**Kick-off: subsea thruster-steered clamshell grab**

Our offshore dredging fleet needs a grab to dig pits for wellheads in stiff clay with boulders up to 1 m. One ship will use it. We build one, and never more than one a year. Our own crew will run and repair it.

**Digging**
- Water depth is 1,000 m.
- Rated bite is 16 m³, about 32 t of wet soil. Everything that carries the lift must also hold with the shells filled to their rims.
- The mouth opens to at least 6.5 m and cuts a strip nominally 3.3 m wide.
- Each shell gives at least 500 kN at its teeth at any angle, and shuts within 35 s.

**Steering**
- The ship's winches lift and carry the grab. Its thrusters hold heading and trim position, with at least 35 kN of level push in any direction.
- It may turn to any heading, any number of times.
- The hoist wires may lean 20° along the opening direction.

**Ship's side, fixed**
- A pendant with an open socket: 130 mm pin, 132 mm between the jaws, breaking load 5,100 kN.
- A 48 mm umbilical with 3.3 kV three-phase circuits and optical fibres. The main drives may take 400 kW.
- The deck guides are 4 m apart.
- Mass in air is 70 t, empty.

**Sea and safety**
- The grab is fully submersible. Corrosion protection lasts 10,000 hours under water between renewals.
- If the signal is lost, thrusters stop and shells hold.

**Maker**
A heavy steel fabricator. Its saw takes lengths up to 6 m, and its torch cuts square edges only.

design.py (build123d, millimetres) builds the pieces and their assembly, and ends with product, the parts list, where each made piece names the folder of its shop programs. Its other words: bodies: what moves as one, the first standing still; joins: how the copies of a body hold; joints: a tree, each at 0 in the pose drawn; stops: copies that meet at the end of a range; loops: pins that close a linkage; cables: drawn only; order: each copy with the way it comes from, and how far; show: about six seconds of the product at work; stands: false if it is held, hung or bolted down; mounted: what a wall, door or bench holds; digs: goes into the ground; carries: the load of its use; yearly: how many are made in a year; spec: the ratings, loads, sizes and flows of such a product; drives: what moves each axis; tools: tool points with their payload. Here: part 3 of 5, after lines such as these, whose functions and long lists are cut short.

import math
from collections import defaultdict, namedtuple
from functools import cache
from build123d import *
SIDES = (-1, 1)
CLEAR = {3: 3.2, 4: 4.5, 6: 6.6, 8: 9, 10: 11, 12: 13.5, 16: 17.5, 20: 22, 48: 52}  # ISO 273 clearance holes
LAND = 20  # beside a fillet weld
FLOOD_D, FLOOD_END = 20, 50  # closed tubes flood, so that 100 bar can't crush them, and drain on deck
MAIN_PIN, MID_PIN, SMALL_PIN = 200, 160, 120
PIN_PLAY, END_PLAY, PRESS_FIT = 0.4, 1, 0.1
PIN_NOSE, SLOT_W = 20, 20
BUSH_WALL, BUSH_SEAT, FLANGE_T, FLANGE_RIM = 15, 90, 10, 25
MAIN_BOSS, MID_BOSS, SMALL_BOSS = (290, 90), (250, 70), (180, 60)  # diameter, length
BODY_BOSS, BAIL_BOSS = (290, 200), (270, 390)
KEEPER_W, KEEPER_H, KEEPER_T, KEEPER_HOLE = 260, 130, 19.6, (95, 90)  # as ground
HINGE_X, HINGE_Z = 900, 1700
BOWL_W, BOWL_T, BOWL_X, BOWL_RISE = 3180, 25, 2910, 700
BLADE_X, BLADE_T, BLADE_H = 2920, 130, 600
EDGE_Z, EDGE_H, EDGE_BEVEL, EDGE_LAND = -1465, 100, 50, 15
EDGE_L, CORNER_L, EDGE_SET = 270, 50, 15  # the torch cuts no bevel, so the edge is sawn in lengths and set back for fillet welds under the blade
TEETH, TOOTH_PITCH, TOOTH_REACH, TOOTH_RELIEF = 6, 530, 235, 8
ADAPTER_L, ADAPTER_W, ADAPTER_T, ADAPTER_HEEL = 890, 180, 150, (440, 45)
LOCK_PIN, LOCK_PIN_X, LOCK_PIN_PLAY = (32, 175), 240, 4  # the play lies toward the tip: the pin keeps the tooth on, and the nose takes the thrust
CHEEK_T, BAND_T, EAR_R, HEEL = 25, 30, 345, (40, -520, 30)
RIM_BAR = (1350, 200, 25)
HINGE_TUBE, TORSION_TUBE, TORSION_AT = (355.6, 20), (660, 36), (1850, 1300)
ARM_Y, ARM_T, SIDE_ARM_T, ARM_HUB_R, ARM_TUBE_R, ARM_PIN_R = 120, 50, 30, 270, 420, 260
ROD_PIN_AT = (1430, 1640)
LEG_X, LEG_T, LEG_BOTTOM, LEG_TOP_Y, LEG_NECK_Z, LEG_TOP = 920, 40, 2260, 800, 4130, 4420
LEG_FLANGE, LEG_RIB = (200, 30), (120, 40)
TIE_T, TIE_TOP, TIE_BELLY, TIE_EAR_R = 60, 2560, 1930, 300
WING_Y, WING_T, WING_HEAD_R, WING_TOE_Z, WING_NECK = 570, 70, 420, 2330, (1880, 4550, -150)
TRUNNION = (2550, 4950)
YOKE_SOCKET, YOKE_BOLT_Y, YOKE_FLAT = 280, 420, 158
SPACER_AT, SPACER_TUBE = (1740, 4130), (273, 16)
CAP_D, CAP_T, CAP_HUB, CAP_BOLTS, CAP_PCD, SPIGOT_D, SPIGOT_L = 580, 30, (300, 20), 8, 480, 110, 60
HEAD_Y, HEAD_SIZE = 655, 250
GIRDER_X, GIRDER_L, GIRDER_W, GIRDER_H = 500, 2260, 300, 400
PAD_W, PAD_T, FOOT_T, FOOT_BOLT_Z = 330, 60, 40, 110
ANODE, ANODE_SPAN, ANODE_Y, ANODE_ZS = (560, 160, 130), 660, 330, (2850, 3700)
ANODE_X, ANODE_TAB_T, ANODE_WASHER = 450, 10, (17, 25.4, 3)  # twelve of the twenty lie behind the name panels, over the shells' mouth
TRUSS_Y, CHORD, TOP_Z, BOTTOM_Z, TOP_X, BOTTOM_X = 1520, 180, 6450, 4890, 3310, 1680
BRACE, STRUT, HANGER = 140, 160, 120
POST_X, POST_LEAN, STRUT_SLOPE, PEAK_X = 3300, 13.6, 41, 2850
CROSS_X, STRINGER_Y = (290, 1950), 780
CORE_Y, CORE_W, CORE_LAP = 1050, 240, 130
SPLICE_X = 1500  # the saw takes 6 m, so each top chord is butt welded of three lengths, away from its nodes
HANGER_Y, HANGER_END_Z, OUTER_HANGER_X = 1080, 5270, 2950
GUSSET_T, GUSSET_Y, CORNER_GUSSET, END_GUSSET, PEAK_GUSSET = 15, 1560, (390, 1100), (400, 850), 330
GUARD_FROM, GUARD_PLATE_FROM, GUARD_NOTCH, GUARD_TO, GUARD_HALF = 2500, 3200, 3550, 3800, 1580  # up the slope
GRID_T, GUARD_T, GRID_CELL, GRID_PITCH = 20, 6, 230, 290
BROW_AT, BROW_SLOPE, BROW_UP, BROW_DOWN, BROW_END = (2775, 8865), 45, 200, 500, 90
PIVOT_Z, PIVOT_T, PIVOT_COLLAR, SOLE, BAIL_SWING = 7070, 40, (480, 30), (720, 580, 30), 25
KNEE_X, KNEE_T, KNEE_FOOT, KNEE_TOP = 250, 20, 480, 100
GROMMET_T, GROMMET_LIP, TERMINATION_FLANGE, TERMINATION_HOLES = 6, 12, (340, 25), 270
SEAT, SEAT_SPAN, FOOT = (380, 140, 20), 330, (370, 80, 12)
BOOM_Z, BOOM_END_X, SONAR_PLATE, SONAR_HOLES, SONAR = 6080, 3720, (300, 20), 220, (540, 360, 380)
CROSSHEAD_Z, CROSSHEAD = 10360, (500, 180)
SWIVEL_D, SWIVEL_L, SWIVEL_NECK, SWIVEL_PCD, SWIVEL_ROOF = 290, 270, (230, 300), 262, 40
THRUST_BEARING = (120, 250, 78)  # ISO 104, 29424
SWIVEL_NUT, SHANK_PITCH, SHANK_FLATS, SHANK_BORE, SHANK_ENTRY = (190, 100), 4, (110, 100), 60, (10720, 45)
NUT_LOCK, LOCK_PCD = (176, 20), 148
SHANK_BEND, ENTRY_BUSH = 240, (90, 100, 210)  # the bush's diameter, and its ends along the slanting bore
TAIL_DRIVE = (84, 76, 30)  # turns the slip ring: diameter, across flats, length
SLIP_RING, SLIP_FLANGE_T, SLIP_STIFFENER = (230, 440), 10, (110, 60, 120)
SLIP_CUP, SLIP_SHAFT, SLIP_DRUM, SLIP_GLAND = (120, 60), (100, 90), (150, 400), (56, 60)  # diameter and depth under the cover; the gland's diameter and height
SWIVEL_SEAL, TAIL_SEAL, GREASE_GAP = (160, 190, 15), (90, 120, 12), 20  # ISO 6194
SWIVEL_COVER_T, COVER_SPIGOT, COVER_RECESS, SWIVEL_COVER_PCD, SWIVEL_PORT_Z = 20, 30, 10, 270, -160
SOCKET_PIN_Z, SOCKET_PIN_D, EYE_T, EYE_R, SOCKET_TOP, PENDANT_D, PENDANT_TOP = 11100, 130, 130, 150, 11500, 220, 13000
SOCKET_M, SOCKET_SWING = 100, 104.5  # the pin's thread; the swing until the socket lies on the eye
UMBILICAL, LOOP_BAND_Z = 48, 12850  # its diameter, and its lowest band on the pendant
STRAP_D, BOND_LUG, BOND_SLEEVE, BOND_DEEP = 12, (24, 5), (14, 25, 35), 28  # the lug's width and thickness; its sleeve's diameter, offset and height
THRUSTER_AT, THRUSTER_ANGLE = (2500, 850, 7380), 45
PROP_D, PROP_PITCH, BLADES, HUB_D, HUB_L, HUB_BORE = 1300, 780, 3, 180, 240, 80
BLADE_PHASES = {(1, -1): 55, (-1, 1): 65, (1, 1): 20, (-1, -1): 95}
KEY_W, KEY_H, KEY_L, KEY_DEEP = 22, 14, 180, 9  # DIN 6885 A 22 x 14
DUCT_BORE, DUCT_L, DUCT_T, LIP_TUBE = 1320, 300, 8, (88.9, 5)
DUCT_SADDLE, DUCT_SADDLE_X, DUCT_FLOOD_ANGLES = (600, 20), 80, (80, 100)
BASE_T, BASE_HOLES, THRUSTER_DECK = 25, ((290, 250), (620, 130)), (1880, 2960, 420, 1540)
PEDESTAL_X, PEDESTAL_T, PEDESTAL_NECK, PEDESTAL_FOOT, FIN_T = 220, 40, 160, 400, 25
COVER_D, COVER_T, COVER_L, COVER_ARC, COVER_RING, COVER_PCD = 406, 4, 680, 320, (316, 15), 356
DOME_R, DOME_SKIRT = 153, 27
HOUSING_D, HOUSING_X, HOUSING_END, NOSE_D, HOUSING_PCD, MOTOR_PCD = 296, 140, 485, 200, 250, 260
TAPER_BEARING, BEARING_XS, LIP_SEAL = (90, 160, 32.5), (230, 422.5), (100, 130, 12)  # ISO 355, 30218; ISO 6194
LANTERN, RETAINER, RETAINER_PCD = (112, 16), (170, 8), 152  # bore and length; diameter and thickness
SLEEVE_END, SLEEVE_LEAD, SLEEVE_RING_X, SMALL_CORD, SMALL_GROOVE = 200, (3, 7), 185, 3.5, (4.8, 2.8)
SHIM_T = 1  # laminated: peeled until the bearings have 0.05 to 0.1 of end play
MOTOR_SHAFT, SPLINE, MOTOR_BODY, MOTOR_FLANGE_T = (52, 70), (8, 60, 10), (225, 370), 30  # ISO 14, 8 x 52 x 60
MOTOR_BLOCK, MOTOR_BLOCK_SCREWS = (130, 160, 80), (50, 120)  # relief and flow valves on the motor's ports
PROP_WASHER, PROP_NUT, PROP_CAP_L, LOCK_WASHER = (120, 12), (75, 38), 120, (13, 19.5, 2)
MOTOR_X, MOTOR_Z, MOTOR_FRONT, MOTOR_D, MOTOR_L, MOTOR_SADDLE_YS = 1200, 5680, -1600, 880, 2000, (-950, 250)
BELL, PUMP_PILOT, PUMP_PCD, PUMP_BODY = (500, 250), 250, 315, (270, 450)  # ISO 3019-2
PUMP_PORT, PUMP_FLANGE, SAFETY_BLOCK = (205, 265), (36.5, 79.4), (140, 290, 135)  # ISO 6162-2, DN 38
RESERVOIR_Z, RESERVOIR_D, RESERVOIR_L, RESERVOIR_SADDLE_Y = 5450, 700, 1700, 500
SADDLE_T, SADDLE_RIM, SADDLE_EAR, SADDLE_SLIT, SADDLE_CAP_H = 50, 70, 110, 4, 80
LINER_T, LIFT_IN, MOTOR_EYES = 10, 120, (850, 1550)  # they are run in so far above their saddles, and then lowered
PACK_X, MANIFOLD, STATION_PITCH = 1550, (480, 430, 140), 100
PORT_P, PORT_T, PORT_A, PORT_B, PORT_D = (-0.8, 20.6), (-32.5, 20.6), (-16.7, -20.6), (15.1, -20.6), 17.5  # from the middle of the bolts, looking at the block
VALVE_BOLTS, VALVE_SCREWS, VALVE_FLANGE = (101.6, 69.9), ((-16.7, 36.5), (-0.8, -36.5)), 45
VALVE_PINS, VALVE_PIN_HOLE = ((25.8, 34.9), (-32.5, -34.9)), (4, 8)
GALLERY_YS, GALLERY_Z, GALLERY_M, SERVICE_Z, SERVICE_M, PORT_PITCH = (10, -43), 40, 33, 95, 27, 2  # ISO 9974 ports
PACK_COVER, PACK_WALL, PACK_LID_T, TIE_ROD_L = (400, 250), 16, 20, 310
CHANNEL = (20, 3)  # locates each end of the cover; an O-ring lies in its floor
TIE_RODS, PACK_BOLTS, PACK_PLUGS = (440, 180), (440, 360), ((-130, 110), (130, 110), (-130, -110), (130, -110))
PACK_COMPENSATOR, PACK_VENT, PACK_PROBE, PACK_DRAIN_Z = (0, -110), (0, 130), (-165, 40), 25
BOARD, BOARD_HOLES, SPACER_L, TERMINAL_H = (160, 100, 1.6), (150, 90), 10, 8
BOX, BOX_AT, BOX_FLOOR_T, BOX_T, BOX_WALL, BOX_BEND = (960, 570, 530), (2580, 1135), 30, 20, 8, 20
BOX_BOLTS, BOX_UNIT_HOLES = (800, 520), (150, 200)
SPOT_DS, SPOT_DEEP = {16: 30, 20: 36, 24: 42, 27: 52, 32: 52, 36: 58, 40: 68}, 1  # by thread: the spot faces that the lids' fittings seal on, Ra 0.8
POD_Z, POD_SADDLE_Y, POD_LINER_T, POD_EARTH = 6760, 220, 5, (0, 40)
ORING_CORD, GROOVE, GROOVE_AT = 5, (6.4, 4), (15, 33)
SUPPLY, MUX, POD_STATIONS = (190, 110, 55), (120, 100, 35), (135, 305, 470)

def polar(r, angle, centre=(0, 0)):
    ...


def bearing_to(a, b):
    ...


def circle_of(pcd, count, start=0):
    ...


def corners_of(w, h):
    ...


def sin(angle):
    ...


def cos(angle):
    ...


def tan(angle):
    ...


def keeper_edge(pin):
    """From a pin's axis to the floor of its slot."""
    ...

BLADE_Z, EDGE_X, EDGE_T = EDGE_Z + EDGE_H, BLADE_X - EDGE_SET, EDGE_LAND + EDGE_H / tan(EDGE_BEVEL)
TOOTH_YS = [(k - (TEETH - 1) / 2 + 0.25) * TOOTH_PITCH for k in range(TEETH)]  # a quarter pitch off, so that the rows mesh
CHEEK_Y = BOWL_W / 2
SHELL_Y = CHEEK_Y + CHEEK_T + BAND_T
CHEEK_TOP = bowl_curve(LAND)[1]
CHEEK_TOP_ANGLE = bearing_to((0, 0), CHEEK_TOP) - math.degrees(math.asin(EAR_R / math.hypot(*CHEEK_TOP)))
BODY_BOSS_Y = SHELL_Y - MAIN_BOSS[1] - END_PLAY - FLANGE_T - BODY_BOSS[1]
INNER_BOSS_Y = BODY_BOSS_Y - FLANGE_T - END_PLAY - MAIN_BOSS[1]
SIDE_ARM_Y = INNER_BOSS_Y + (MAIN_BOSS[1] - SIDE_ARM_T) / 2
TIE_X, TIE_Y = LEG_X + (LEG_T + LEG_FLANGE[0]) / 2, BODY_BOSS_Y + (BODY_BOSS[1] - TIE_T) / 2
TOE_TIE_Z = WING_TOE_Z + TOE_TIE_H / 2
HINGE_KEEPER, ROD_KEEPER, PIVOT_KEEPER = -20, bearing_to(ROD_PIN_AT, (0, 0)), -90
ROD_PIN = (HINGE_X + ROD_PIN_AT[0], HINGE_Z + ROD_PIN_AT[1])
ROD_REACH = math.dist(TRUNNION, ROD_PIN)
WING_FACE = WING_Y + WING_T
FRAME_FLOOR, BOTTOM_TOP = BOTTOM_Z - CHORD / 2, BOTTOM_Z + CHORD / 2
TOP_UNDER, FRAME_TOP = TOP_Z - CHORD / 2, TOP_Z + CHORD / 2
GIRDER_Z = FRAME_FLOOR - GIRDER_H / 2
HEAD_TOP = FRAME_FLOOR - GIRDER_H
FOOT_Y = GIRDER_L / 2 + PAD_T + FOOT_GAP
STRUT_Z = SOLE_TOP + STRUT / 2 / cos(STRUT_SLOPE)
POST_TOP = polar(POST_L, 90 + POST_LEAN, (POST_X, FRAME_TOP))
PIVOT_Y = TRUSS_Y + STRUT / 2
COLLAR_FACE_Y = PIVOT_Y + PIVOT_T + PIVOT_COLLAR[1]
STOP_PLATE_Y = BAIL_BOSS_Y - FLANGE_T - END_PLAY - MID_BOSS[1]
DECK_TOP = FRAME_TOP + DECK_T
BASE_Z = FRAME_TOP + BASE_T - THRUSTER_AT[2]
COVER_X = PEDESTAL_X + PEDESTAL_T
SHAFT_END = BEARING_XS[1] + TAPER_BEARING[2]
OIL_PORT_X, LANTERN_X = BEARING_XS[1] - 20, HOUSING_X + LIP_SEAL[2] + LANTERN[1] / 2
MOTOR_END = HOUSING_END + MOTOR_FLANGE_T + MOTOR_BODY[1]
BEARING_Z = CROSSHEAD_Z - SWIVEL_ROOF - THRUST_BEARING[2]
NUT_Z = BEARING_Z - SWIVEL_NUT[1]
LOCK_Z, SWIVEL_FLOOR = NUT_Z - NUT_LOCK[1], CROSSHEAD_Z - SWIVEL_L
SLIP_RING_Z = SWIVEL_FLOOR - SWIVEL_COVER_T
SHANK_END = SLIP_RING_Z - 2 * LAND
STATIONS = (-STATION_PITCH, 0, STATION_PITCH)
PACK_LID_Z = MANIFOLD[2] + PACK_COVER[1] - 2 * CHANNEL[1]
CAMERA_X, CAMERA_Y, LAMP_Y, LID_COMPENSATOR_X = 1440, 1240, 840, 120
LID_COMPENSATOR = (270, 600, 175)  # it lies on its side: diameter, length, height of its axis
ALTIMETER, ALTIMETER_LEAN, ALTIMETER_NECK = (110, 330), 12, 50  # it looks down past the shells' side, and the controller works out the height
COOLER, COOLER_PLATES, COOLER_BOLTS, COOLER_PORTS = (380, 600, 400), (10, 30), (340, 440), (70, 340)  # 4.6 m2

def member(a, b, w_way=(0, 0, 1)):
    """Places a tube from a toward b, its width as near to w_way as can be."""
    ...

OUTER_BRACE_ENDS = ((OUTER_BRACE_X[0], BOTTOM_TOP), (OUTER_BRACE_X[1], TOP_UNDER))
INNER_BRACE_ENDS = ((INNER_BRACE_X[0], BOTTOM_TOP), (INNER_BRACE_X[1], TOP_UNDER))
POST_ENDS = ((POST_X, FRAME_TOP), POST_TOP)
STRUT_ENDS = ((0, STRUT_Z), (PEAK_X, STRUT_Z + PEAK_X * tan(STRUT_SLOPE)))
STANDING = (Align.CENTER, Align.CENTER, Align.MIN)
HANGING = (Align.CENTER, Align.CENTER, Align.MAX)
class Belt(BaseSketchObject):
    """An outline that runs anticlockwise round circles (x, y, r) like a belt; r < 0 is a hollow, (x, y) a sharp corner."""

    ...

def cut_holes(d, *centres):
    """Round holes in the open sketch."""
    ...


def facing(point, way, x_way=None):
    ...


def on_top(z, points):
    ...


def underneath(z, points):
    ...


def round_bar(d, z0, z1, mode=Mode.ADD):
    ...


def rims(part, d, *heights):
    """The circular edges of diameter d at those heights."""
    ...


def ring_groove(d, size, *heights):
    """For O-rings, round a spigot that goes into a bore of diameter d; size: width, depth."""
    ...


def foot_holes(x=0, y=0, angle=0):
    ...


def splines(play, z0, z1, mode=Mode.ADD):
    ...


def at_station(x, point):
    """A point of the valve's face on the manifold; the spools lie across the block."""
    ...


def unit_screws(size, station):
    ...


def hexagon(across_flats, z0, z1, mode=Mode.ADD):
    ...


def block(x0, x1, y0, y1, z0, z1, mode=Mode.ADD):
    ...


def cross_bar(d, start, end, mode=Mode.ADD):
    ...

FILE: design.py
def make_shank_eye():
    """Hollow for the umbilical, which enters above the collar. With the shells brim-full and the rope 5 degrees off, the journal sees 240 MPa."""
    collar, journal, (tail, _, _) = CROSSHEAD_Z + SWIVEL_NECK[1] + FLANGE_T + END_PLAY, MID_PIN - PIN_PLAY, TAIL_SEAL
    seat_top, (fork, slant), (drive, flats, drive_l) = BEARING_Z + THRUST_BEARING[2], SHANK_ENTRY, TAIL_DRIVE
    bend_z = fork - SHANK_BEND * tan(45 - slant / 2)
    with BuildPart() as piece:
        with BuildSketch(Plane.XZ):
            steps = [(drive, SHANK_END), (drive, SHANK_END + drive_l), (tail, SHANK_END + drive_l + 8), (tail, LOCK_Z - 2), (SHANK_FLATS[0], LOCK_Z - 2), (SHANK_FLATS[0], NUT_Z + 2), (THRUST_BEARING[0], NUT_Z + 2), (THRUST_BEARING[0], seat_top)]
            steps += [(journal, seat_top + 50), (journal, collar), (2 * MID_PIN, collar), (250, SOCKET_PIN_Z - EYE_R - 60)]
            Belt((0, SHANK_END), *((d / 2, z) for d, z in steps), (0, steps[-1][1]))
        revolve(axis=Axis.Z)
        with BuildSketch(Plane.YZ):
            Belt((-100, collar), (100, collar), (0, SOCKET_PIN_Z, EYE_R))
            cut_holes(SOCKET_PIN_D + PIN_PLAY, (0, SOCKET_PIN_Z))
        extrude(amount=EYE_T / 2, both=True)
        with Locations((0, 0, collar)):
            Torus(journal / 2 + 10, 10, mode=Mode.SUBTRACT)  # the journal's radius is let into the collar
        for side in SIDES:
            with Locations((0, side * (SHANK_FLATS[1] + LAND) / 2, LOCK_Z - 2)):
                Box(MID_PIN, LAND, NUT_LOCK[1] + 4, align=STANDING, mode=Mode.SUBTRACT)
            with Locations((0, side * (flats + LAND) / 2, SHANK_END)):
                Box(drive, LAND, drive_l, align=STANDING, mode=Mode.SUBTRACT)
        round_bar(SHANK_BORE, SHANK_END, fork, Mode.SUBTRACT)
        with BuildSketch(Plane.XY.offset(bend_z)):  # the corner between the bores is rounded off for the cable
            Circle(SHANK_BORE / 2 - 2)
        revolve(axis=Axis((SHANK_BEND, 0, bend_z), (0, 1, 0)), revolution_arc=90 - slant, mode=Mode.SUBTRACT)
        cross_bar(ENTRY_BUSH[0], (-10 * cos(slant), 0, fork - 10 * sin(slant)), (300 * cos(slant), 0, fork + 300 * sin(slant)), Mode.SUBTRACT)
    return piece.part

def make_slip_ring():
    """z = 0 lies under the swivel's cover. The room round the rotor's cup is open to the sea, so that the shank's bore drains."""
    (d, length), (root, tip, stiffener) = SLIP_RING, SLIP_STIFFENER
    with BuildPart() as piece:
        round_bar(SWIVEL_D, -SLIP_FLANGE_T, 0)
        with Locations(*circle_of(SWIVEL_COVER_PCD, 4)):
            Hole(CLEAR[10] / 2)
        with Locations(*circle_of(SWIVEL_COVER_PCD, 4, 45)):  # notches round the cover's bolts
            Hole(15)
        round_bar(d, -length, 0)
        chamfer(rims(piece, d, -length), LAND)
        with Locations((0, 0, -length)):
            Cone(tip / 2, root / 2, stiffener, align=HANGING)
        round_bar(SLIP_CUP[0] + LAND, -SLIP_CUP[1] - END_PLAY, 0, Mode.SUBTRACT)
        round_bar(SLIP_SHAFT[0] + PIN_PLAY, -SLIP_SHAFT[1], 0, Mode.SUBTRACT)
        round_bar(SLIP_DRUM[0] + PIN_PLAY, -SLIP_DRUM[1] - PIN_PLAY / 2, PIN_PLAY / 2 - SLIP_SHAFT[1], Mode.SUBTRACT)
        cross_bar(FLOOD_D, (-d, 0, 5 - SLIP_CUP[1]), (-SLIP_CUP[0] / 2, 0, 5 - SLIP_CUP[1]), Mode.SUBTRACT)
    return piece.part


def make_slip_ring_rotor():
    """Its cup floats on the flats of the shank's tail; the umbilical ends in its gland."""
    (drive, flats, drive_l), floor = TAIL_DRIVE, SHANK_END - SLIP_RING_Z - END_PLAY
    with BuildPart() as piece:
        top = floor + drive_l
        for d, depth in (SLIP_CUP, SLIP_SHAFT, SLIP_DRUM):
            round_bar(d, -depth, top)
            top = -depth
        with BuildSketch(Plane.XY.offset(floor)):
            Circle((drive + PIN_PLAY) / 2)
            Rectangle(2 * drive, flats + PIN_PLAY, mode=Mode.INTERSECT)
        extrude(amount=drive_l, mode=Mode.SUBTRACT)
        chamfer(piece.faces().sort_by(Axis.Z)[-1].inner_wires()[0].edges(), 1)
        round_bar(SLIP_GLAND[0], floor, floor + SLIP_GLAND[1])
    return piece.part


def make_umbilical_bush():
    """Split; it grips the cable where the loop begins, and keeps it off the bore's edge."""
    d, start, end = ENTRY_BUSH
    with BuildPart() as piece:
        round_bar(d + PIN_PLAY, start, end)
        round_bar(UMBILICAL, start, end, Mode.SUBTRACT)
        fillet(rims(piece, UMBILICAL, end), 15)
    return piece.part


JAW_X = EYE_T / 2 + 65


def make_rope_socket():
    bridge = SOCKET_PIN_Z + EYE_R + LAND
    with BuildPart() as piece:
        with BuildSketch(Plane.YZ):
            Belt((0, SOCKET_PIN_Z, EYE_R), (90, bridge + 60), (-90, bridge + 60))
            cut_holes(SOCKET_PIN_D + PIN_PLAY, (0, SOCKET_PIN_Z))
        extrude(amount=JAW_X, both=True)
        block(-EYE_T / 2 - END_PLAY, EYE_T / 2 + END_PLAY, -EYE_R, EYE_R, SOCKET_PIN_Z - EYE_R, bridge, Mode.SUBTRACT)
        round_bar(PENDANT_D + 50, bridge, SOCKET_TOP)
        round_bar(PENDANT_D + 130, SOCKET_TOP - 80, SOCKET_TOP)
        round_bar(PENDANT_D, bridge + 70, SOCKET_TOP, Mode.SUBTRACT)
    return piece.part


def make_pendant():
    with BuildPart() as piece:
        round_bar(PENDANT_D, SOCKET_PIN_Z + EYE_R + LAND + 70, PENDANT_TOP)
    return piece.part


def make_socket_pin():
    with BuildPart() as piece:
        round_bar(SOCKET_PIN_D + 60, 0, 90)
        round_bar(SOCKET_PIN_D, -2 * JAW_X, 0)
        round_bar(SOCKET_M, -2 * JAW_X - 110, 0)
    return piece.part


def make_socket_nut():
    with BuildPart() as piece:
        hexagon(145, 0, 80)
        Hole(SOCKET_M / 2)
    return piece.part


MOTOR_PORT_Y, MOTOR_BLOCK_X = -MOTOR_BODY[0] / 2 - LAND, MOTOR_END - MOTOR_BLOCK[1] / 2


def motor_block_holes():
    """Each as its mouth and its floor."""
    return [((x, MOTOR_PORT_Y, MOTOR_BLOCK_X + z), (x, MOTOR_PORT_Y + 25, MOTOR_BLOCK_X + z)) for x, z in corners_of(*MOTOR_BLOCK_SCREWS)]


def make_motor_valve_block():
    """z = 0 lies on the motor's ports; both lines and the drain pass through it. When the spool shuts, the propeller runs down over its
    relief valves in 0.4 s, at 300 bar, and its checks fill the other line from the drain. Its flow regulators hold the motor to 400 rpm in air."""
    _, length, height = MOTOR_BLOCK
    with BuildPart() as piece:
        Box(*MOTOR_BLOCK, align=STANDING)
        with Locations(*corners_of(*MOTOR_BLOCK_SCREWS)):
            Hole(CLEAR[12] / 2)
        for side in SIDES:  # caps of the cartridges
            cross_bar(30, (side * 48, -length / 2 - 35, height / 2), (side * 48, length / 2 + 35, height / 2))
    return piece.part


def make_thruster_motor():
    back = HOUSING_END + MOTOR_FLANGE_T
    with BuildPart() as piece:
        round_bar(TAPER_BEARING[1] - 0.04, SHAFT_END + SHIM_T, HOUSING_END)
        round_bar(HOUSING_D, HOUSING_END, back)
        round_bar(MOTOR_BODY[0], back, MOTOR_END)
        block(-75, 75, MOTOR_PORT_Y, 0, MOTOR_END - MOTOR_BLOCK[1], MOTOR_END)  # port block
        for mouth, floor in motor_block_holes():
            cross_bar(12, mouth, floor, Mode.SUBTRACT)
        ring_groove(TAPER_BEARING[1], SMALL_GROOVE, (SHAFT_END + HOUSING_END) / 2)
        round_bar(TAPER_BEARING[1] - 16, SHAFT_END, SHAFT_END + 6, Mode.SUBTRACT)
        round_bar(MOTOR_SHAFT[0] + 0.2, SHAFT_END, back + 30, Mode.SUBTRACT)
        round_bar(171, back + 29.8, MOTOR_END - 79.8, Mode.SUBTRACT)
        for x, y in circle_of(MOTOR_PCD, 4, 45):
            cross_bar(CLEAR[16], (x, y, HOUSING_END), (x, y, back), Mode.SUBTRACT)
    return piece.part


def make_motor_rotor():
    start, barrel = SHAFT_END - MOTOR_SHAFT[1] + 2, HOUSING_END + MOTOR_FLANGE_T + 30
    with BuildPart() as piece:
        round_bar(MOTOR_SHAFT[0] - 0.02, start, barrel)
        round_bar(170, barrel, MOTOR_END - 80)
        splines(0.04, start, SHAFT_END - 4)
    return piece.part


def make_power_motor():
    with BuildPart() as piece:
        round_bar(MOTOR_D, 0, MOTOR_L)
        fillet(piece.edges().filter_by(GeomType.CIRCLE), LAND)
        round_bar(BELL[0], MOTOR_L, MOTOR_L + BELL[1])
        cross_bar(110, (0, 345, MOTOR_L), (0, 345, MOTOR_L + 100))  # the high-voltage connector
        with BuildSketch(Plane.YZ):  # lifting eyes
            with Locations(*((MOTOR_D / 2 + LAND, z) for z in MOTOR_EYES)):
                Circle(50)
                Circle(18, mode=Mode.SUBTRACT)
        extrude(amount=15, both=True)
        round_bar(PUMP_PILOT, MOTOR_L + BELL[1] - 22, MOTOR_L + BELL[1], Mode.SUBTRACT)
        for x, y in circle_of(PUMP_PCD, 4, 45):
            cross_bar(20, (x, y, MOTOR_L + BELL[1] - 40), (x, y, MOTOR_L + BELL[1]), Mode.SUBTRACT)
    return piece.part


def pump_flange_holes(depth):
    """Each as its mouth and its floor."""
    return [((x, PUMP_PORT[0], PUMP_PORT[1] + z), (x, PUMP_PORT[0] - depth, PUMP_PORT[1] + z)) for x, z in corners_of(*PUMP_FLANGE)]


def make_pump():
    (d, length), (width, block_l, _) = PUMP_BODY, SAFETY_BLOCK
    with BuildPart() as piece:
        round_bar(PUMP_PILOT - 0.1, -20, 0)
        round_bar(PUMP_PCD + 60, 0, 30)
        with Locations(*circle_of(PUMP_PCD, 4, 45)):
            Hole(CLEAR[20] / 2)
        round_bar(d, 30, length)
        block(-width / 2, width / 2, 0, PUMP_PORT[0], PUMP_PORT[1] - block_l / 2, PUMP_PORT[1] + block_l / 2)  # pressure compensator and outlet
        for mouth, floor in pump_flange_holes(32):
            cross_bar(16, mouth, floor, Mode.SUBTRACT)
    return piece.part


def make_safety_block():
    """Stands on the pump's outlet; y runs away from the motor."""
    width, length, height = SAFETY_BLOCK
    with BuildPart() as piece:
        Box(width, length, height, align=STANDING)
        with Locations(*corners_of(*PUMP_FLANGE)):
            Hole(CLEAR[16] / 2)
        cross_bar(60, (0, length / 2, 95), (0, length / 2 + 90, 95))  # pilot valve, with the plug for its coil and the transducers
        cross_bar(40, (0, length / 2, 35), (0, length / 2 + 50, 35))  # relief valve's cap
    return piece.part


def make_cooler():
    """Hollow plates between two headers, open to the sea; both ports face along y."""
    (width, length, height), (plates, pitch) = COOLER, COOLER_PLATES
    with BuildPart() as piece:
        with BuildSketch():
            with Locations(*((0, side * COOLER_BOLTS[1] / 2) for side in SIDES)):
                RectangleRounded(width, 60, 10)
            cut_holes(CLEAR[12], *corners_of(*COOLER_BOLTS))
        extrude(amount=FOOT[2])
        with BuildSketch(Plane.XY.offset(FOOT[2])):
            with GridLocations(pitch, 0, plates, 1):
                SlotOverall(length, 10, rotation=90)
        extrude(amount=height - FOOT[2])
        for z in COOLER_PORTS:
            cross_bar(80, (-plates * pitch / 2, length / 2 - 20, z), (plates * pitch / 2, length / 2 - 20, z))
    return piece.part


def make_reservoir():
    with BuildPart() as piece:
        round_bar(RESERVOIR_D, -RESERVOIR_L / 2, RESERVOIR_L / 2)
        fillet(piece.edges().filter_by(GeomType.CIRCLE), 120)
        round_bar(160, -RESERVOIR_L / 2 - 60, 0)  # level transducer of the diaphragm
    return piece.part


def make_valve():
    with BuildPart() as piece:
        block(-68, 68, -46, 46, 0, VALVE_FLANGE)
        with Locations(*corners_of(*VALVE_BOLTS)):
            Hole(CLEAR[10] / 2)
        with Locations(*VALVE_SCREWS):
            Hole(CLEAR[6] / 2)
        block(-68, 68, -25, 25, VALVE_FLANGE, 95)
        cross_bar(48, (-140, 0, 50), (140, 0, 50))  # spring caps of the main spool
        block(-40, 40, -23, 23, 95, 150)  # pilot stage
        cross_bar(44, (-115, 0, 122), (115, 0, 122))  # its two coils
        for port in (PORT_P, PORT_T, PORT_A, PORT_B):
            cross_bar(PORT_D, (*port, 0), (*port, 25), Mode.SUBTRACT)
        for x, y in VALVE_PINS:
            cross_bar(3, (x, y, -5), (x, y, 0))
    return piece.part


def boxed_unit(w, d, h, holes, hole_d, flange):
    """A unit on a flange that is screwed down from above."""
    with BuildPart() as piece:
        Box(holes[0] + 40, holes[1] + 40, flange, align=STANDING)
        with Locations(*corners_of(*holes)):
            Hole(hole_d / 2)
        Box(w, d, h, align=STANDING)
    return piece.part


def make_transformer():
    return boxed_unit(300, 160, 320, BOX_UNIT_HOLES, CLEAR[10], 10)


def make_terminal_block():
    return boxed_unit(260, 120, 140, BOX_UNIT_HOLES, CLEAR[10], 10)


def pod_unit(size):
    with BuildPart() as piece:
        Box(*size, align=STANDING)
        for x, y in unit_screws(size, 0):
            cross_bar(4, (x, y, 0), (x, y, 10), Mode.SUBTRACT)
    return piece.part


def make_pod_supply():
    return pod_unit(SUPPLY)


def make_multiplexer():
    return pod_unit(MUX)


def instrument_foot():
    with BuildSketch() as foot:
        RectangleRounded(*FOOT[:2], LAND)
        cut_holes(CLEAR[12], *foot_holes())
    extrude(foot.sketch, amount=FOOT[2])


def termination_flange():
    with BuildSketch() as flange:
        RectangleRounded(TERMINATION_FLANGE[0], TERMINATION_FLANGE[0], LAND)
        cut_holes(CLEAR[20], *corners_of(TERMINATION_HOLES, TERMINATION_HOLES))
    extrude(flange.sketch, amount=TERMINATION_FLANGE[1])


def make_can(stack, foot=instrument_foot):
    """An upright housing on its foot; stack: (diameter, height of its top) from below."""
    with BuildPart() as piece:
        foot()
        z = FOOT[2]
        for d, top in stack:
            round_bar(d, z, top)
            z = top
        chamfer(rims(piece, d, z), d / 12)
    return piece.part


def make_camera():
    """On a pan and tilt unit, which turns all round within a radius of 305; it looks along -x."""
    with BuildPart() as piece:
        instrument_foot()
        round_bar(110, FOOT[2], 260)
        cross_bar(150, (70, 0, 320), (-260, 0, 320))
        cross_bar(175, (-220, 0, 320), (-290, 0, 320))
        cross_bar(120, (-275, 0, 320), (-290, 0, 320), Mode.SUBTRACT)
    return piece.part


ALTIMETER_AXES = Pos(0, 0, ALTIMETER_NECK) * Rot(-ALTIMETER_LEAN, 0, 0)


def make_altimeter():
    """Its bracket leans it toward y."""
    d, length = ALTIMETER
    with BuildPart() as piece:
        with Locations(ALTIMETER_AXES):
            Cylinder(d / 2, length, align=STANDING)
        chamfer(piece.edges().filter_by(GeomType.CIRCLE), 8)
        instrument_foot()
        round_bar(70, FOOT[2], ALTIMETER_NECK + LAND)
    return piece.part


def make_lid_compensator():
    with BuildPart() as piece:
        instrument_foot()
        block(-60, 60, -FOOT[1] / 2, FOOT[1] / 2, FOOT[2], 60)
        d, length, z = LID_COMPENSATOR
        cross_bar(d, (0, -length / 2, z), (0, length / 2, z))
        fillet([e for e in piece.edges().filter_by(GeomType.CIRCLE) if e.radius > 100 and e.is_closed], 30)
    return piece.part


def make_sonar():
    length, width, height = SONAR
    with BuildPart() as piece:
        Box(height, width, length, align=STANDING)
        fillet(piece.edges(), 25)
        cross_bar(160, (height / 2 - 50, -width / 2 - 30, 90), (height / 2 - 50, width / 2 + 30, 90))  # projector
        for x, y in corners_of(SONAR_HOLES, SONAR_HOLES):
            cross_bar(16, (x, y, 0), (x, y, 35), Mode.SUBTRACT)
    return piece.part


# ---------------------------------------------------------------- where each copy goes, and in which order

UP, DOWN, OUT, IN = (0, 0, 1), (0, 0, -1), (1, 0, 0), (-1, 0, 0)
places, bodies, joins, straps = defaultdict(list), {"pendant": []}, [], []


def join(copy, how, *others):
    joins.extend([copy, other, how] for other in others)


class Bench:
    """Pieces that are put together in one place. Places and ways are given in the bench's own axes."""

    def __init__(self, name, body, origin=Location(), reach=4000):
        self.name, self.body, self.origin, self.reach, self.steps = name, body, origin, reach, []

    def turned(self, way):
        return [round(v, 4) for v in (Rot(*self.origin.orientation) * Pos(*way)).position]

    def step(self, copies, way):
        """way: the direction that they come from, or a list of straight moves from their place outward."""
        route = {"path": [self.turned(move) for move in way]} if isinstance(way, list) else {"from": self.turned(way), "travel": self.reach}
        self.steps.append({"put": copies, **route})

    def place(self, piece, at, body=None):
        places[piece].append(self.origin * at)
        copy = f"{piece}-{len(places[piece])}"
        bodies.setdefault(body or self.body, []).append(copy)
        return copy

    def put(self, piece, at, way=UP, body=None, **joined):
        copy = self.place(piece, at, body)
        self.step([copy], way)
        for how, others in joined.items():
            join(copy, how, *others)
        return copy

    def screw_in(self, piece, ats, body=None, out=None):
        """Screws, nuts or plugs that all come down the z of their places, with thread-locking compound; out: their way from there, if something stands over them."""
        copies = [self.place(piece, at, body) for at in ats]
        way, length = Plane(ats[0]).z_dir, piece.rpartition("x")[2]
        travel = int(length) + 30 if length.isdigit() else 120
        self.steps.append({"put": copies, **({"path": [self.turned(way * travel), self.turned(out)]} if out else {"from": self.turned(way), "travel": travel})})
        return copies

    def take(self, group, way=UP):
        self.steps.append({"group": group.name, "steps": group.steps})
        self.step(["@" + group.name], way)


def half_turn(side):
    return Rot(0, 0, 90 - 90 * side)


def sideways(side):
    return (0, side, 0)


def upright(y, t, side=1):
    """For a plate drawn in x and z, or a round piece along y, that lies from y to y + t on that side."""
    return Plane.XZ.offset(y if side < 0 else -y - t).location


def outward(x, y, z, side, angle=0):
    """On an axis along y, facing out on that side, with x turned by an angle in the plane of the trusses."""
    return facing((x, side * y, z), sideways(side), (cos(angle), 0, sin(angle)))


def across_frame(x, z, length):
    return member((x, -length / 2, z), (x, length / 2, z))


def in_truss(a, b, y):
    normal = polar(1, bearing_to(a, b) + 90)
    return member((a[0], y, a[1]), (b[0], y, b[1]), (normal[0], 0, normal[1]))


def fit_pin(bench, piece, d, at, body, way=None, greased=True):
    """A pin with its keeper, which drops into the slot, two bolts and a grease nipple."""
    axes = Plane(at)
    copy = bench.put(piece, at, way or tuple(axes.z_dir), body)
    keeper = at * Pos(keeper_edge(d) + 0.5, 0, 0)
    bench.put("Keeper", keeper, [tuple(axes.x_dir * 30), *(way or [tuple(axes.z_dir * bench.reach)])], body)
    bench.screw_in("Bolt M20x45", [keeper * Pos(KEEPER_HOLE[0], side * KEEPER_HOLE[1], KEEPER_T) for side in SIDES], body)
    if greased:
        bench.screw_in("Grease nipple", [at * Pos(0, 0, SLOT_W + PIN_NOSE)], body)
    return copy


def fit_anode(bench, at, out):
    """Its steel tabs are bolted on bare seats; out: its way from there."""
    way = [tuple(Plane(at).z_dir * 200), out]
    bench.put("Anode", at, way)
    seats = [at * Pos(side * ANODE_SPAN / 2, 0, ANODE_TAB_T) for side in SIDES]
    bench.step([bench.place("Anode lock washer", seat) for seat in seats], way)
    bench.step([bench.place("Bolt M16x35", seat * Pos(0, 0, ANODE_WASHER[2])) for seat in seats], way)


def fit_strap(bench, ends, bow, out):
    """Bolts on the two lugs of a bonding strap; ends: the body and seat of each; bow: where its slack lies."""
    for body, at in ends:
        bench.put("Bonding lug", at, [tuple(Plane(at).z_dir * 60), out], body)
        bench.screw_in("Bolt M12x30", [at * Pos(0, 0, BOND_LUG[1])], body, out)
    straps.append((ends, Vector(bow)))


def weld_centre_body():
    bench = Bench("centre body", "frame")
    leg_at = Plane.YZ.offset(LEG_X).location
    head_z = HEAD_TOP - HEAD_SIZE / 2
    legs = {1: bench.put("Leg", leg_at)}
    heads = [bench.put("Head beam", member((-LEG_X, s * HEAD_Y, head_z), (LEG_X, s * HEAD_Y, head_z)), weld=[legs[1]]) for s in SIDES]
    toes = [bench.put("Toe tie", Pos(0, 0, TOE_TIE_Z) * upright(WING_Y, WING_T, s), IN, weld=[legs[1]]) for s in SIDES]
    legs[-1] = bench.put("Leg", half_turn(-1) * leg_at, IN, weld=heads + toes)
    ties = {s: bench.put("Tie plate", half_turn(s) * upright(TIE_Y, TIE_T), sideways(s), weld=legs.values()) for s in SIDES}
    bosses, trunnions = {}, {}
    for end in SIDES:
        turn = half_turn(end)
        bench.put("Leg rib", turn * Pos(LEG_X, 0, 0) * half_turn(-1) * upright(-LEG_RIB[1] / 2, LEG_RIB[1]), DOWN, weld=[legs[end]])
        wings = []
        for s in SIDES:
            slant = Vector(0, s * (LEG_TOP_Y - TIE_Y), LEG_NECK_Z - TIE_TOP)
            foot = (LEG_X + LEG_T / 2, s * TIE_Y, TIE_TOP)
            bench.put("Leg flange", turn * facing(foot, (0, s * slant.Z, abs(slant.Y)), slant), (0, s * end, 0.5), weld=[legs[end], ties[s * end]])
            wings.append(bench.put("Wing", turn * upright(WING_Y, WING_T, s), (end, 0, 0), weld=[legs[end]]))
            trunnions[end, s * end] = bench.put("Wing boss", turn * Pos(TRUNNION[0], 0, TRUNNION[1]) * upright(WING_FACE - MAIN_BOSS[1], MAIN_BOSS[1], s), sideways(s * end), weld=wings[-1:])
            bosses[end, s] = bench.put("Body boss", Pos(end * HINGE_X, 0, HINGE_Z) * upright(BODY_BOSS_Y, BODY_BOSS[1], s), sideways(s), weld=[ties[s]])
        bench.put("Wing spacer", turn * Pos(SPACER_AT[0], 0, SPACER_AT[1]) * upright(-WING_FACE - LAND, 2 * (WING_FACE + LAND)), sideways(1), weld=wings)
        girder = bench.put("Girder", across_frame(end * GIRDER_X, GIRDER_Z, GIRDER_L), weld=heads)
        for s in SIDES:
            bench.put("Girder pad", outward(end * GIRDER_X, GIRDER_L / 2, GIRDER_Z, s, 90 + 90 * s), sideways(s), weld=[girder])
    for (end, s), seat in bosses.items():
        bench.put("Main bush", outward(end * HINGE_X, BODY_BOSS_Y + BODY_BOSS[1], HINGE_Z, s), sideways(s), press=[seat])
        bench.put("Main bush", outward(end * HINGE_X, -BODY_BOSS_Y, HINGE_Z, -s), [(0, -s * 300, 0), (0, 0, -1000)], press=[seat])
        bench.put("Main bush", outward(end * TRUNNION[0], MAIN_BOSS[1] - WING_FACE, TRUNNION[1], -s), [(0, -s * 300, 0), (0, 0, 1000)], press=[trunnions[end, s]])
    for end in SIDES:
        for at in (half_turn(end) * facing((LEG_X + LEG_T, s * ANODE_Y, z), OUT, UP) for s in SIDES for z in ANODE_ZS):
            fit_anode(bench, at, (end * 3000, 0, -600))
    for y, way in ((TIE_Y, -1), (WING_FACE, 1), (WING_Y, -1)):
        for at in (facing((end * ANODE_X, s * y, TOE_TIE_Z), sideways(s * way), OUT) for end in SIDES for s in SIDES):
            fit_anode(bench, at, (0, 0, -1500))
    return bench


def weld_shell(end):
    name = "right" if end > 0 else "left"
    bench = Bench(f"{name} shell", f"{name} shell", half_turn(end) * Pos(HINGE_X, 0, HINGE_Z), 5000)
    torsion = bench.put("Torsion tube", Pos(TORSION_AT[0], 0, TORSION_AT[1]) * upright(-CHEEK_Y, BOWL_W))
    arms = []
    for s in SIDES:
        arms.append(bench.put("Arm", upright(ARM_Y, ARM_T, s), sideways(s), weld=[torsion]))
        bench.put("Mid boss", Pos(ROD_PIN_AT[0], 0, ROD_PIN_AT[1]) * upright(ARM_Y + ARM_T - MID_BOSS[1], MID_BOSS[1], s), sideways(s), weld=arms[-1:])
    hinge = bench.put("Hinge tube", upright(-SIDE_ARM_Y, 2 * SIDE_ARM_Y), sideways(1), weld=arms)
    cheeks, bands = [], []
    for s in SIDES:
        side_arm = bench.put("Side arm", upright(SIDE_ARM_Y, SIDE_ARM_T, s), sideways(s), weld=[torsion, hinge])
        bench.put("Main boss", upright(INNER_BOSS_Y, MAIN_BOSS[1], s), sideways(s), weld=[side_arm])
        cheeks.append(bench.put("Cheek", upright(CHEEK_Y, CHEEK_T, s), sideways(s), weld=[torsion]))
        bands.append(bench.put("Cheek band", upright(CHEEK_Y + CHEEK_T, BAND_T, s), sideways(s), weld=cheeks[-1:]))
        bench.put("Main boss", upright(SHELL_Y - MAIN_BOSS[1], MAIN_BOSS[1], s), sideways(s), weld=[cheeks[-1], bands[-1]])
        middle = polar(-LAND - RIM_BAR[2], CHEEK_TOP_ANGLE + 90, polar(-RIM_BAR[0] / 2 - 5 * LAND, CHEEK_TOP_ANGLE, CHEEK_TOP))
        normal = (-sin(CHEEK_TOP_ANGLE), 0, cos(CHEEK_TOP_ANGLE))
        bench.put("Rim bar", facing((middle[0], s * (CHEEK_Y - RIM_BAR[1] / 2), middle[1]), normal, (normal[2], 0, -normal[0])), normal, weld=cheeks[-1:])
    bowl = bench.put("Bowl", Location(), (1, 0, 1), weld=cheeks)
    blade = bench.put("Blade", facing((BLADE_X, 0, BLADE_Z + BLADE_H / 2), IN, UP), OUT, weld=[bowl, *cheeks, *bands])
    teeth = [facing((EDGE_X, y, EDGE_Z - TOOTH_REACH), sideways(1), UP) for y in TOOTH_YS]
    adapters = [bench.put("Tooth adapter", at * Pos(0, 0, -ADAPTER_W / 2), OUT, weld=[blade]) for at in teeth]
    for piece, ys in (("Cutting edge", [y - TOOTH_PITCH / 2 for y in TOOTH_YS]), ("Corner edge", [s * (SHELL_Y - CORNER_L / 2) for s in SIDES])):
        for y in ys:
            bench.put(piece, facing((EDGE_X, y, EDGE_Z), IN, UP), OUT, weld=[blade])
    for at, adapter in zip(teeth, adapters):
        bench.put("Tooth", at, DOWN)
        bench.put("Tooth pin", at * facing((LOCK_PIN_X, 0, 0), sideways(1)), OUT, press=[adapter])
    return bench


def cylinder_place(end):
    return half_turn(end) * Pos(TRUNNION[0], 0, TRUNNION[1]) * Rot(0, 90 - bearing_to(ROD_PIN, TRUNNION), 0)


def hang_cylinder(line, end):
    name = "right" if end > 0 else "left"
    bench = Bench(f"{name} cylinder", f"{name} barrel", cylinder_place(end), 1500)
    barrel = bench.place("Cylinder barrel", Location())
    bench.step([barrel, bench.place("Cylinder rod", Pos(0, 0, -ROD_REACH), f"{name} rod")], UP)
    line.take(bench, tuple(Plane(bench.origin).z_dir))
    for s in SIDES:
        at, stub = outward(end * TRUNNION[0], WING_FACE, TRUNNION[1], s), bench.origin * outward(0, WING_FACE, 0, end * s)
        line.put("Trunnion pin", stub, sideways(s), bench.body)
        line.screw_in("Bolt M20x90", [stub * facing((YOKE_FLAT, 0, YOKE_BOLT_Y - WING_FACE), OUT)], bench.body)
        line.screw_in("Grease nipple", [stub * Pos(0, 0, SPIGOT_L)], bench.body)
        cap = Bench(f"{name} trunnion cap {(s + 3) // 2}", "frame", at, 500)
        cap.put("Cap hub", Pos(0, 0, CAP_T), weld=[cap.put("Trunnion cap", Location())])
        line.take(cap, sideways(s))
        line.screw_in("Bolt M20x55", [at * p for p in on_top(CAP_T, circle_of(CAP_PCD, CAP_BOLTS))])
    at = half_turn(end) * outward(ROD_PIN[0], ARM_Y + ARM_T, ROD_PIN[1], -end, ROD_KEEPER)
    fit_pin(line, "Rod pin", MID_PIN, at, f"{name} shell", [(0, -850, 0), (-end * 700, 0, 450), (0, -2000, 300)])


ALTIMETER_PLACE = facing((0, TRUSS_Y, FRAME_FLOOR), DOWN, IN)


def instrument_places():
    """Each instrument of the lower frame, and the face of the tube that its seat is welded on."""
    found = [("Gyrocompass", facing((0, -TRUSS_Y, BOTTOM_TOP), UP, OUT))]
    found += [("Scanning sonar", facing((-CROSS_X[1], -HANGER_Y, HANGER_END_Z), DOWN, sideways(1))), ("Altimeter", ALTIMETER_PLACE)]
    return found + [("Lamp", facing((end * BOTTOM_X, s * LAMP_Y, FRAME_FLOOR), DOWN, sideways(-end))) for end in SIDES for s in SIDES]


def weld_lower_frame(bench, made):
    chords = {-1: bench.put("Bottom chord", member((-BOTTOM_X, -TRUSS_Y, BOTTOM_Z), (BOTTOM_X, -TRUSS_Y, BOTTOM_Z)))}
    ends = {e: bench.put("Bottom end", half_turn(e) * across_frame(BOTTOM_X, BOTTOM_Z, 2 * TRUSS_Y), weld=[chords[-1]]) for e in SIDES}
    chords[1] = bench.put("Bottom chord", member((BOTTOM_X, TRUSS_Y, BOTTOM_Z), (-BOTTOM_X, TRUSS_Y, BOTTOM_Z)), weld=ends.values())
    crosses = {e: bench.put("Bottom cross", across_frame(e * GIRDER_X, BOTTOM_Z, 2 * TRUSS_Y - CHORD), weld=chords.values()) for e in SIDES}
    for e in SIDES:
        for s in SIDES:
            bench.put("Frame foot", Pos(e * GIRDER_X, 0, GIRDER_Z) * upright(FOOT_Y, FOOT_T, s), DOWN, weld=[crosses[e]])
            under = Pos(e * CAMERA_X, s * CAMERA_Y, FRAME_FLOOR - SEAT[2] * (e == s)) * half_turn(e) * Rot(180 * (e != s), 0, 0)
            bench.put("Camera plate", under, DOWN, weld=[chords[s], ends[e]])
        made["motor saddles", e] = [bench.put("Motor saddle", saddle_place(e * MOTOR_X, y, MOTOR_Z, e), weld=[crosses[e], ends[e]]) for y in MOTOR_SADDLE_YS]
    made["reservoir saddles"] = [bench.put("Reservoir saddle", saddle_place(0, s * RESERVOIR_SADDLE_Y, RESERVOIR_Z), weld=crosses.values()) for s in SIDES]
    for e in SIDES:
        for s in SIDES:
            made["braces", e, s] = [bench.put(piece, half_turn(e) * in_truss(*run, e * s * TRUSS_Y), sideways(s), weld=[chords[s]]) for piece, run in (("Outer brace", OUTER_BRACE_ENDS), ("Inner brace", INNER_BRACE_ENDS))]
    made["bottom chords"], made["bottom ends"], made["bottom crosses"] = chords, ends, crosses


def saddle_place(x, y, z, end=1):
    return Pos(x, y, z) * half_turn(end) * upright(-SADDLE_T / 2, SADDLE_T)


def weld_upper_frame(bench, made):
    chords = {}
    for s in SIDES:
        along = lambda x: (x, s * TRUSS_Y, TOP_Z)
        chords[0, s] = bench.put("Middle chord", member(along(-SPLICE_X), along(SPLICE_X)), weld=[made["braces", e, s][1] for e in SIDES])
        for e in SIDES:
            chords[e, s] = bench.put("Top chord", member(along(e * SPLICE_X), along(e * TOP_X), (0, 0, -e * s)), weld=[made["braces", e, s][0], chords[0, s]])
    ties = {e: bench.put("End tie", half_turn(e) * across_frame(TOP_X, TOP_Z, 2 * TRUSS_Y), weld=[chords[e, s] for s in SIDES]) for e in SIDES}
    crosses = {(e, x): bench.put("Top cross", across_frame(e * x, TOP_Z, 2 * TRUSS_Y - CHORD), weld=[chords[e * (x > SPLICE_X), s] for s in SIDES]) for e in SIDES for x in CROSS_X}
    for e in SIDES:
        for s in SIDES:
            at = half_turn(e) * facing((CROSS_X[0] + CHORD / 2, s * CORE_Y, (BOTTOM_Z + TOP_Z) / 2), OUT, sideways(1))
            bench.put("Core plate", at, weld=[made["bottom crosses"][e], crosses[e, CROSS_X[0]]])
    hangers = {}
    for e in SIDES:
        turn, outer, stringers = half_turn(e), crosses[e, CROSS_X[1]], {}
        for s in SIDES:
            y = e * s * STRINGER_Y
            stringers[s] = bench.put("Stringer", turn * member((CROSS_X[1] + CHORD / 2, y, TOP_Z), (TOP_X, y, TOP_Z)), weld=[outer, ties[e]])
            if e < 0 or s < 0:  # for the two boxes and the scanning sonar
                hangers[e, s] = bench.put("Hanger", member((e * CROSS_X[1], s * HANGER_Y, HANGER_END_Z), (e * CROSS_X[1], s * HANGER_Y, TOP_Z), sideways(1)), DOWN, weld=[outer])
            bench.put("Thruster deck", Pos(0, 0, FRAME_TOP + BASE_T * (e != s)) * turn * Rot(180 * (e != s), 0, 0), weld=[outer, stringers[s], chords[e, s]])
        hanger = bench.put("Hanger", turn * member((OUTER_HANGER_X, -STRINGER_Y, HANGER_END_Z), (OUTER_HANGER_X, -STRINGER_Y, TOP_Z), sideways(1)), DOWN, weld=[stringers[-e]])
        bench.put("Box shelf", turn * Pos(0, 0, HANGER_END_Z - BOX_T), DOWN, weld=[hanger, hangers[e, -e]])
    stay = bench.put("Boom stay", member((-TOP_X, HANGER_Y, BOOM_Z + HANGER / 2), (-TOP_X, HANGER_Y, TOP_Z), OUT), DOWN, weld=[ties[-1]])
    boom = bench.put("Boom", member((-CROSS_X[1] - HANGER / 2, HANGER_Y, BOOM_Z), (-BOOM_END_X, HANGER_Y, BOOM_Z)), IN, weld=[stay, hangers[-1, 1]])
    bench.put("Sonar plate", SONAR_PLACE, IN, weld=[boom])
    deck = bench.put("Deck", Pos(0, 0, FRAME_TOP), weld=[*crosses.values(), *(chords[0, s] for s in SIDES)])
    made["pod saddles"] = [bench.put("Pod saddle", saddle_place(0, s * POD_SADDLE_Y, POD_Z), weld=[deck]) for s in SIDES]
    for piece, at in instrument_places():
        x, y, _ = at.position
        e, s = (1 if x > 0 else -1), (1 if y > 0 else -1)
        on = {"Lamp": made["bottom ends"][e], "Scanning sonar": hangers[-1, -1]}.get(piece, made["bottom chords"][s])
        bench.put("Instrument seat", at, sideways(s) if piece == "Gyrocompass" else DOWN, weld=[on])
    made["top chords"], made["end ties"], made["top crosses"] = chords, ties, crosses


SONAR_PLACE = facing((-BOOM_END_X, HANGER_Y, BOOM_Z), IN, DOWN)

def weld_guards(bench, made):
    chords, struts, posts = made["top chords"], {}, {}
    pivot = Pos(0, 0, PIVOT_Z)
    for s in SIDES:
        sole = bench.put("Sole plate", Pos(0, s * (STOP_PLATE_Y + PIVOT_Y + PIVOT_T) / 2, FRAME_TOP), weld=[chords[0, s], *(made["top crosses"][e, CROSS_X[0]] for e in SIDES)])
        stop = made["stop", s] = bench.put("Stop plate", pivot * upright(STOP_PLATE_Y, PIVOT_T, s), weld=[sole])
        bench.put("Mid boss", pivot * upright(STOP_PLATE_Y, MID_BOSS[1], s), sideways(s), weld=[stop])
        for e in SIDES:
            turn, y, chord = half_turn(e), e * s * TRUSS_Y, chords[e, s]
            knee = Pos(e * KNEE_X, 0, PIVOT_Z) * half_turn(s) * Plane.YZ.offset(-KNEE_T / 2).location
            bench.put("Pivot knee", knee, weld=[stop, made["top crosses"][e, CROSS_X[0]]])
            post = posts[e, s] = bench.put("Post", turn * in_truss(*POST_ENDS, y), weld=[chord])
            strut = struts[e, s] = bench.put("Strut", turn * in_truss(*STRUT_ENDS, y), weld=[post] + ([struts[-1, s]] if e > 0 else []))
            flat = turn * upright(GUSSET_Y, GUSSET_T, e * s)
            inset = STRUT / 2 / cos(POST_LEAN)
            bench.put("Corner gusset", flat * Pos(POST_X - inset, FRAME_TOP), sideways(s), weld=[post, chord])
            bench.put("Peak gusset", flat * Pos(*polar(-STRUT / 2 / cos(STRUT_SLOPE - POST_LEAN), STRUT_SLOPE, POST_TOP)), sideways(s), weld=[post, strut])
            lean = Vector(-e * sin(POST_LEAN), 0, cos(POST_LEAN))
            corner = Vector(e * POST_X, s * (TRUSS_Y - STRUT / 2), FRAME_TOP + GUSSET_T / 2 * sin(POST_LEAN))
            bench.put("End gusset", facing(corner, Vector(sideways(-s)).cross(lean), sideways(-s)) * Pos(0, 0, -GUSSET_T / 2), (e, 0, 0), weld=[post, made["end ties"][e]])
        cheek = bench.put("Pivot plate", pivot * upright(PIVOT_Y, PIVOT_T, s), sideways(s), weld=[sole, *(struts[e, s] for e in SIDES)])
        collar = bench.put("Pivot collar", pivot * upright(PIVOT_Y + PIVOT_T, PIVOT_COLLAR[1], s), sideways(s), weld=[cheek])
        bench.put("Mid boss", pivot * upright(COLLAR_FACE_Y - MID_BOSS[1], MID_BOSS[1], s), sideways(s), weld=[cheek, collar])
    for e in SIDES:
        slope = half_turn(e) * Pos(0, 0, STRUT_Z) * Rot(0, -STRUT_SLOPE, 0)
        normal, pair = tuple(Plane(slope).z_dir), [struts[e, s] for s in SIDES]
        beam = bench.put("Guard beam", slope * across_frame(GUARD_FROM + HANGER / 2 - LAND, (STRUT - HANGER) / 2, 2 * TRUSS_Y - STRUT), normal, weld=pair)
        bench.put("Brow", half_turn(e) * Pos(BROW_AT[0], 0, BROW_AT[1]) * Rot(0, BROW_SLOPE, 0), (e, 0, 0), weld=[posts[e, s] for s in SIDES])
        grid = bench.put("Guard grid", slope * Pos(0, 0, STRUT / 2), normal, weld=[beam, *pair])
        bench.put("Guard plate", slope * Pos(0, 0, STRUT / 2 + GRID_T), normal, weld=[grid])


def thruster_place(end, side):
    x, y, z = THRUSTER_AT
    return Pos(end * x, side * y, z) * Rot(0, 0, bearing_to((0, 0), (-end * cos(THRUSTER_ANGLE), side * sin(THRUSTER_ANGLE))))


CORNERS = {(1, -1): "front right", (1, 1): "rear right", (-1, -1): "front left", (-1, 1): "rear left"}


def build_thruster(end, side):
    name, origin = CORNERS[end, side], thruster_place(end, side)
    spinning = f"{name} propeller"
    fixed = lambda x=0: Plane.YZ.offset(x).location
    phased = lambda x=0: fixed(x) * Rot(0, 0, BLADE_PHASES[end, side])
    backward = Rot(0, 180, 0)

    duct = Bench(f"{name} duct", "frame", origin, 2000)
    liner = duct.put("Duct liner", fixed(-DUCT_L / 2))
    lips = []
    for s in SIDES:
        for k in (0, 1):
            lips.append(duct.put("Duct lip", fixed(s * DUCT_L / 2) * Rot(0, 0, 180 * k), (s, 0, 0), weld=[liner, *lips[len(lips) - k :]]))
    skin = duct.put("Duct skin", fixed(-DUCT_L / 2), OUT, weld=lips)

    bench = Bench(f"{name} thruster", "frame", origin, 2000)
    base = bench.put("Thruster base", Pos(0, 0, BASE_Z))
    saddles = [bench.put("Duct saddle", fixed(s * DUCT_SADDLE_X - DUCT_SADDLE[1] / 2), weld=[base]) for s in SIDES]
    pedestal = bench.put("Pedestal", fixed(PEDESTAL_X), weld=[base])
    bench.put("Pedestal fin", upright(-FIN_T / 2, FIN_T), OUT, weld=[base, pedestal])
    bench.take(duct)
    join(skin, "weld", *saddles)

    spindle = Bench(f"{name} spindle", spinning, origin, 1000)
    shaft = spindle.put("Propeller shaft", phased())
    for s, x in zip(SIDES, BEARING_XS):
        at = fixed(x) if s > 0 else fixed(x + TAPER_BEARING[2]) * backward
        spindle.step([spindle.place("Bearing cup", at, "frame"), cone := spindle.place("Bearing cone", at)], (s, 0, 0))
        join(cone, "press", shaft)
    spindle.put("Sleeve O ring", fixed(SLEEVE_RING_X), IN)

    drive = Bench(f"{name} drive", "frame", origin, 1500)
    housing = drive.put("Bearing housing", fixed())
    drive.take(spindle, OUT)
    drive.put("Bearing shim", fixed(SHAFT_END), OUT)
    drive.screw_in("Bleed plug", [facing((OIL_PORT_X, 0, HOUSING_D / 2), UP), facing((LANTERN_X, 0, NOSE_D / 2), UP)])
    drive.put("Seal sleeve", phased(), IN, spinning)
    drive.put("Oil seal", fixed(LANTERN_X + LANTERN[1] / 2), IN, press=[housing])
    drive.put("Lantern ring", fixed(LANTERN_X), IN)
    drive.put("Sea seal", fixed(HOUSING_X), IN, press=[housing])
    drive.put("Seal retainer", fixed(HOUSING_X - RETAINER[1]), IN)
    drive.screw_in("Screw M6x20", [fixed() * p for p in underneath(HOUSING_X - RETAINER[1], circle_of(RETAINER_PCD, 4, 45))])
    key_at = phased() * facing((HUB_BORE / 2 - KEY_DEEP, 0, 0), OUT, UP)
    drive.put("Key", key_at, tuple(Plane(key_at).z_dir), spinning, press=[shaft])

    motor = Bench(f"{name} motor", "frame", origin, 1000)
    motor.step([motor.place("Thruster motor", fixed()), motor.place("Motor rotor", phased(), spinning)], UP)
    motor.put("Motor O ring", fixed((SHAFT_END + HOUSING_END) / 2), IN)
    ports = facing((MOTOR_BLOCK_X, 0, MOTOR_PORT_Y), DOWN, sideways(1))
    motor.put("Motor valve block", ports, DOWN)
    motor.screw_in("Screw M12x100", [ports * p for p in on_top(MOTOR_BLOCK[2], corners_of(*MOTOR_BLOCK_SCREWS))])
    drive.take(motor, OUT)
    drive.screw_in("Screw M16x55", [fixed() * p for p in on_top(HOUSING_END + MOTOR_FLANGE_T, circle_of(MOTOR_PCD, 4, 45))])
    bench.take(drive, OUT)
    bench.screw_in("Screw M16x65", [fixed() * p for p in underneath(PEDESTAL_X, circle_of(HOUSING_PCD, 4, 45))])
    bench.screw_in("Oil nipple", [facing((LANTERN_X, 0, -NOSE_D / 2), DOWN)])
    bench.screw_in("Oil tee", [facing((OIL_PORT_X, 0, -HOUSING_D / 2), DOWN, sideways(side * end))])

    cover = Bench(f"{name} cover", "frame", origin, 1000)
    sleeve = cover.put("Motor cover", fixed(COVER_X))
    cover.put("Cover ring", fixed(COVER_X), IN, weld=[sleeve])
    cover.put("Cover dome", fixed(COVER_X + COVER_L + DOME_R + DOME_SKIRT) * backward, OUT, weld=[sleeve])
    bench.take(cover, OUT)
    bench.screw_in("Screw M10x55", [fixed() * p for p in underneath(PEDESTAL_X, circle_of(COVER_PCD, 3, 90))])

    bench.put("Propeller", phased(), IN, spinning)
    bench.put("Propeller washer", phased(-HUB_L / 2) * backward, IN, spinning)
    bench.screw_in("Nut M48", [phased(-HUB_L / 2 - PROP_WASHER[1]) * backward], spinning)
    bench.put("Propeller cap", phased(-HUB_L / 2) * backward, IN, spinning)
    bench.put("Lock washer", phased(-HUB_L / 2 - PROP_CAP_L) * backward, IN, spinning)
    bench.screw_in("Screw M12x80", [phased(-HUB_L / 2 - PROP_CAP_L - LOCK_WASHER[2]) * backward], spinning)
    return bench


def fit_board(bench, piece, at):
    """A board on four spacers, on the face that at stands on."""
    holes = corners_of(*BOARD_HOLES)
    bench.screw_in("Board spacer", [at * p for p in on_top(0, holes)])
    bench.put(piece, at * Pos(0, 0, SPACER_L), tuple(Plane(at).z_dir))
    bench.screw_in("Screw M3x6", [at * p for p in on_top(SPACER_L + BOARD[2], holes)])


def pack_place(end):
    return half_turn(end) * Pos(PACK_X, 0, DECK_TOP)


def build_valve_pack(end):
    length, width, height = MANIFOLD
    bench = Bench(f"valve pack {end:+}", "frame", pack_place(end), 800)
    bench.put("Manifold", Location())
    for x in STATIONS:
        at = Pos(x, 0, height) * Rot(0, 0, 90)
        bench.put("Valve", at)
        bench.screw_in("Screw M10x60", [at * p for p in on_top(VALVE_FLANGE, corners_of(*VALVE_BOLTS))])
        bench.screw_in("Screw M6x55", [at * p for p in on_top(VALVE_FLANGE, VALVE_SCREWS)])
    for s, port in zip(SIDES, (PORT_A, PORT_B)):
        bench.screw_in("Service adaptor", [facing((at_station(x, port)[0], s * width / 2, SERVICE_Z), sideways(s), OUT) for x in STATIONS])
    bench.screw_in("Main adaptor", [facing((-length / 2, y, GALLERY_Z), IN, UP) for y in GALLERY_YS])
    bench.screw_in("Tie rod", on_top(height - 20 + TIE_ROD_L, corners_of(*TIE_RODS)))
    bench.screw_in("Water probe", on_top(height, [PACK_PROBE]))
    floor = height - CHANNEL[1]
    bench.put("Pack O ring", Pos(0, 0, floor - GROOVE[1] / 2))
    bench.put("Pack cover", Pos(0, 0, floor))
    bench.screw_in("Bleed plug", [facing((PACK_COVER[0] / 2, 0, floor + PACK_DRAIN_Z), OUT)])
    lid = Bench(f"pack lid {end:+}", "frame", bench.origin * Pos(0, 0, PACK_LID_Z), 300)
    lid.put("Pack lid", Location())
    lid.put("Pack O ring", Pos(0, 0, CHANNEL[1] + GROOVE[1] / 2), DOWN)
    for piece, spots in (("Small plug", PACK_PLUGS), ("Relief valve", [PACK_VENT]), ("Small compensator", [PACK_COMPENSATOR])):
        lid.screw_in(piece, on_top(PACK_LID_T - SPOT_DEEP, spots))
    fit_board(lid, "Driver board", Rot(180, 0, 0))
    bench.take(lid)
    bench.screw_in("Nut M12", on_top(PACK_LID_Z + PACK_LID_T, corners_of(*TIE_RODS)))
    return bench


def box_place(end):
    return half_turn(end) * Pos(BOX_AT[0], -BOX_AT[1], HANGER_END_Z)
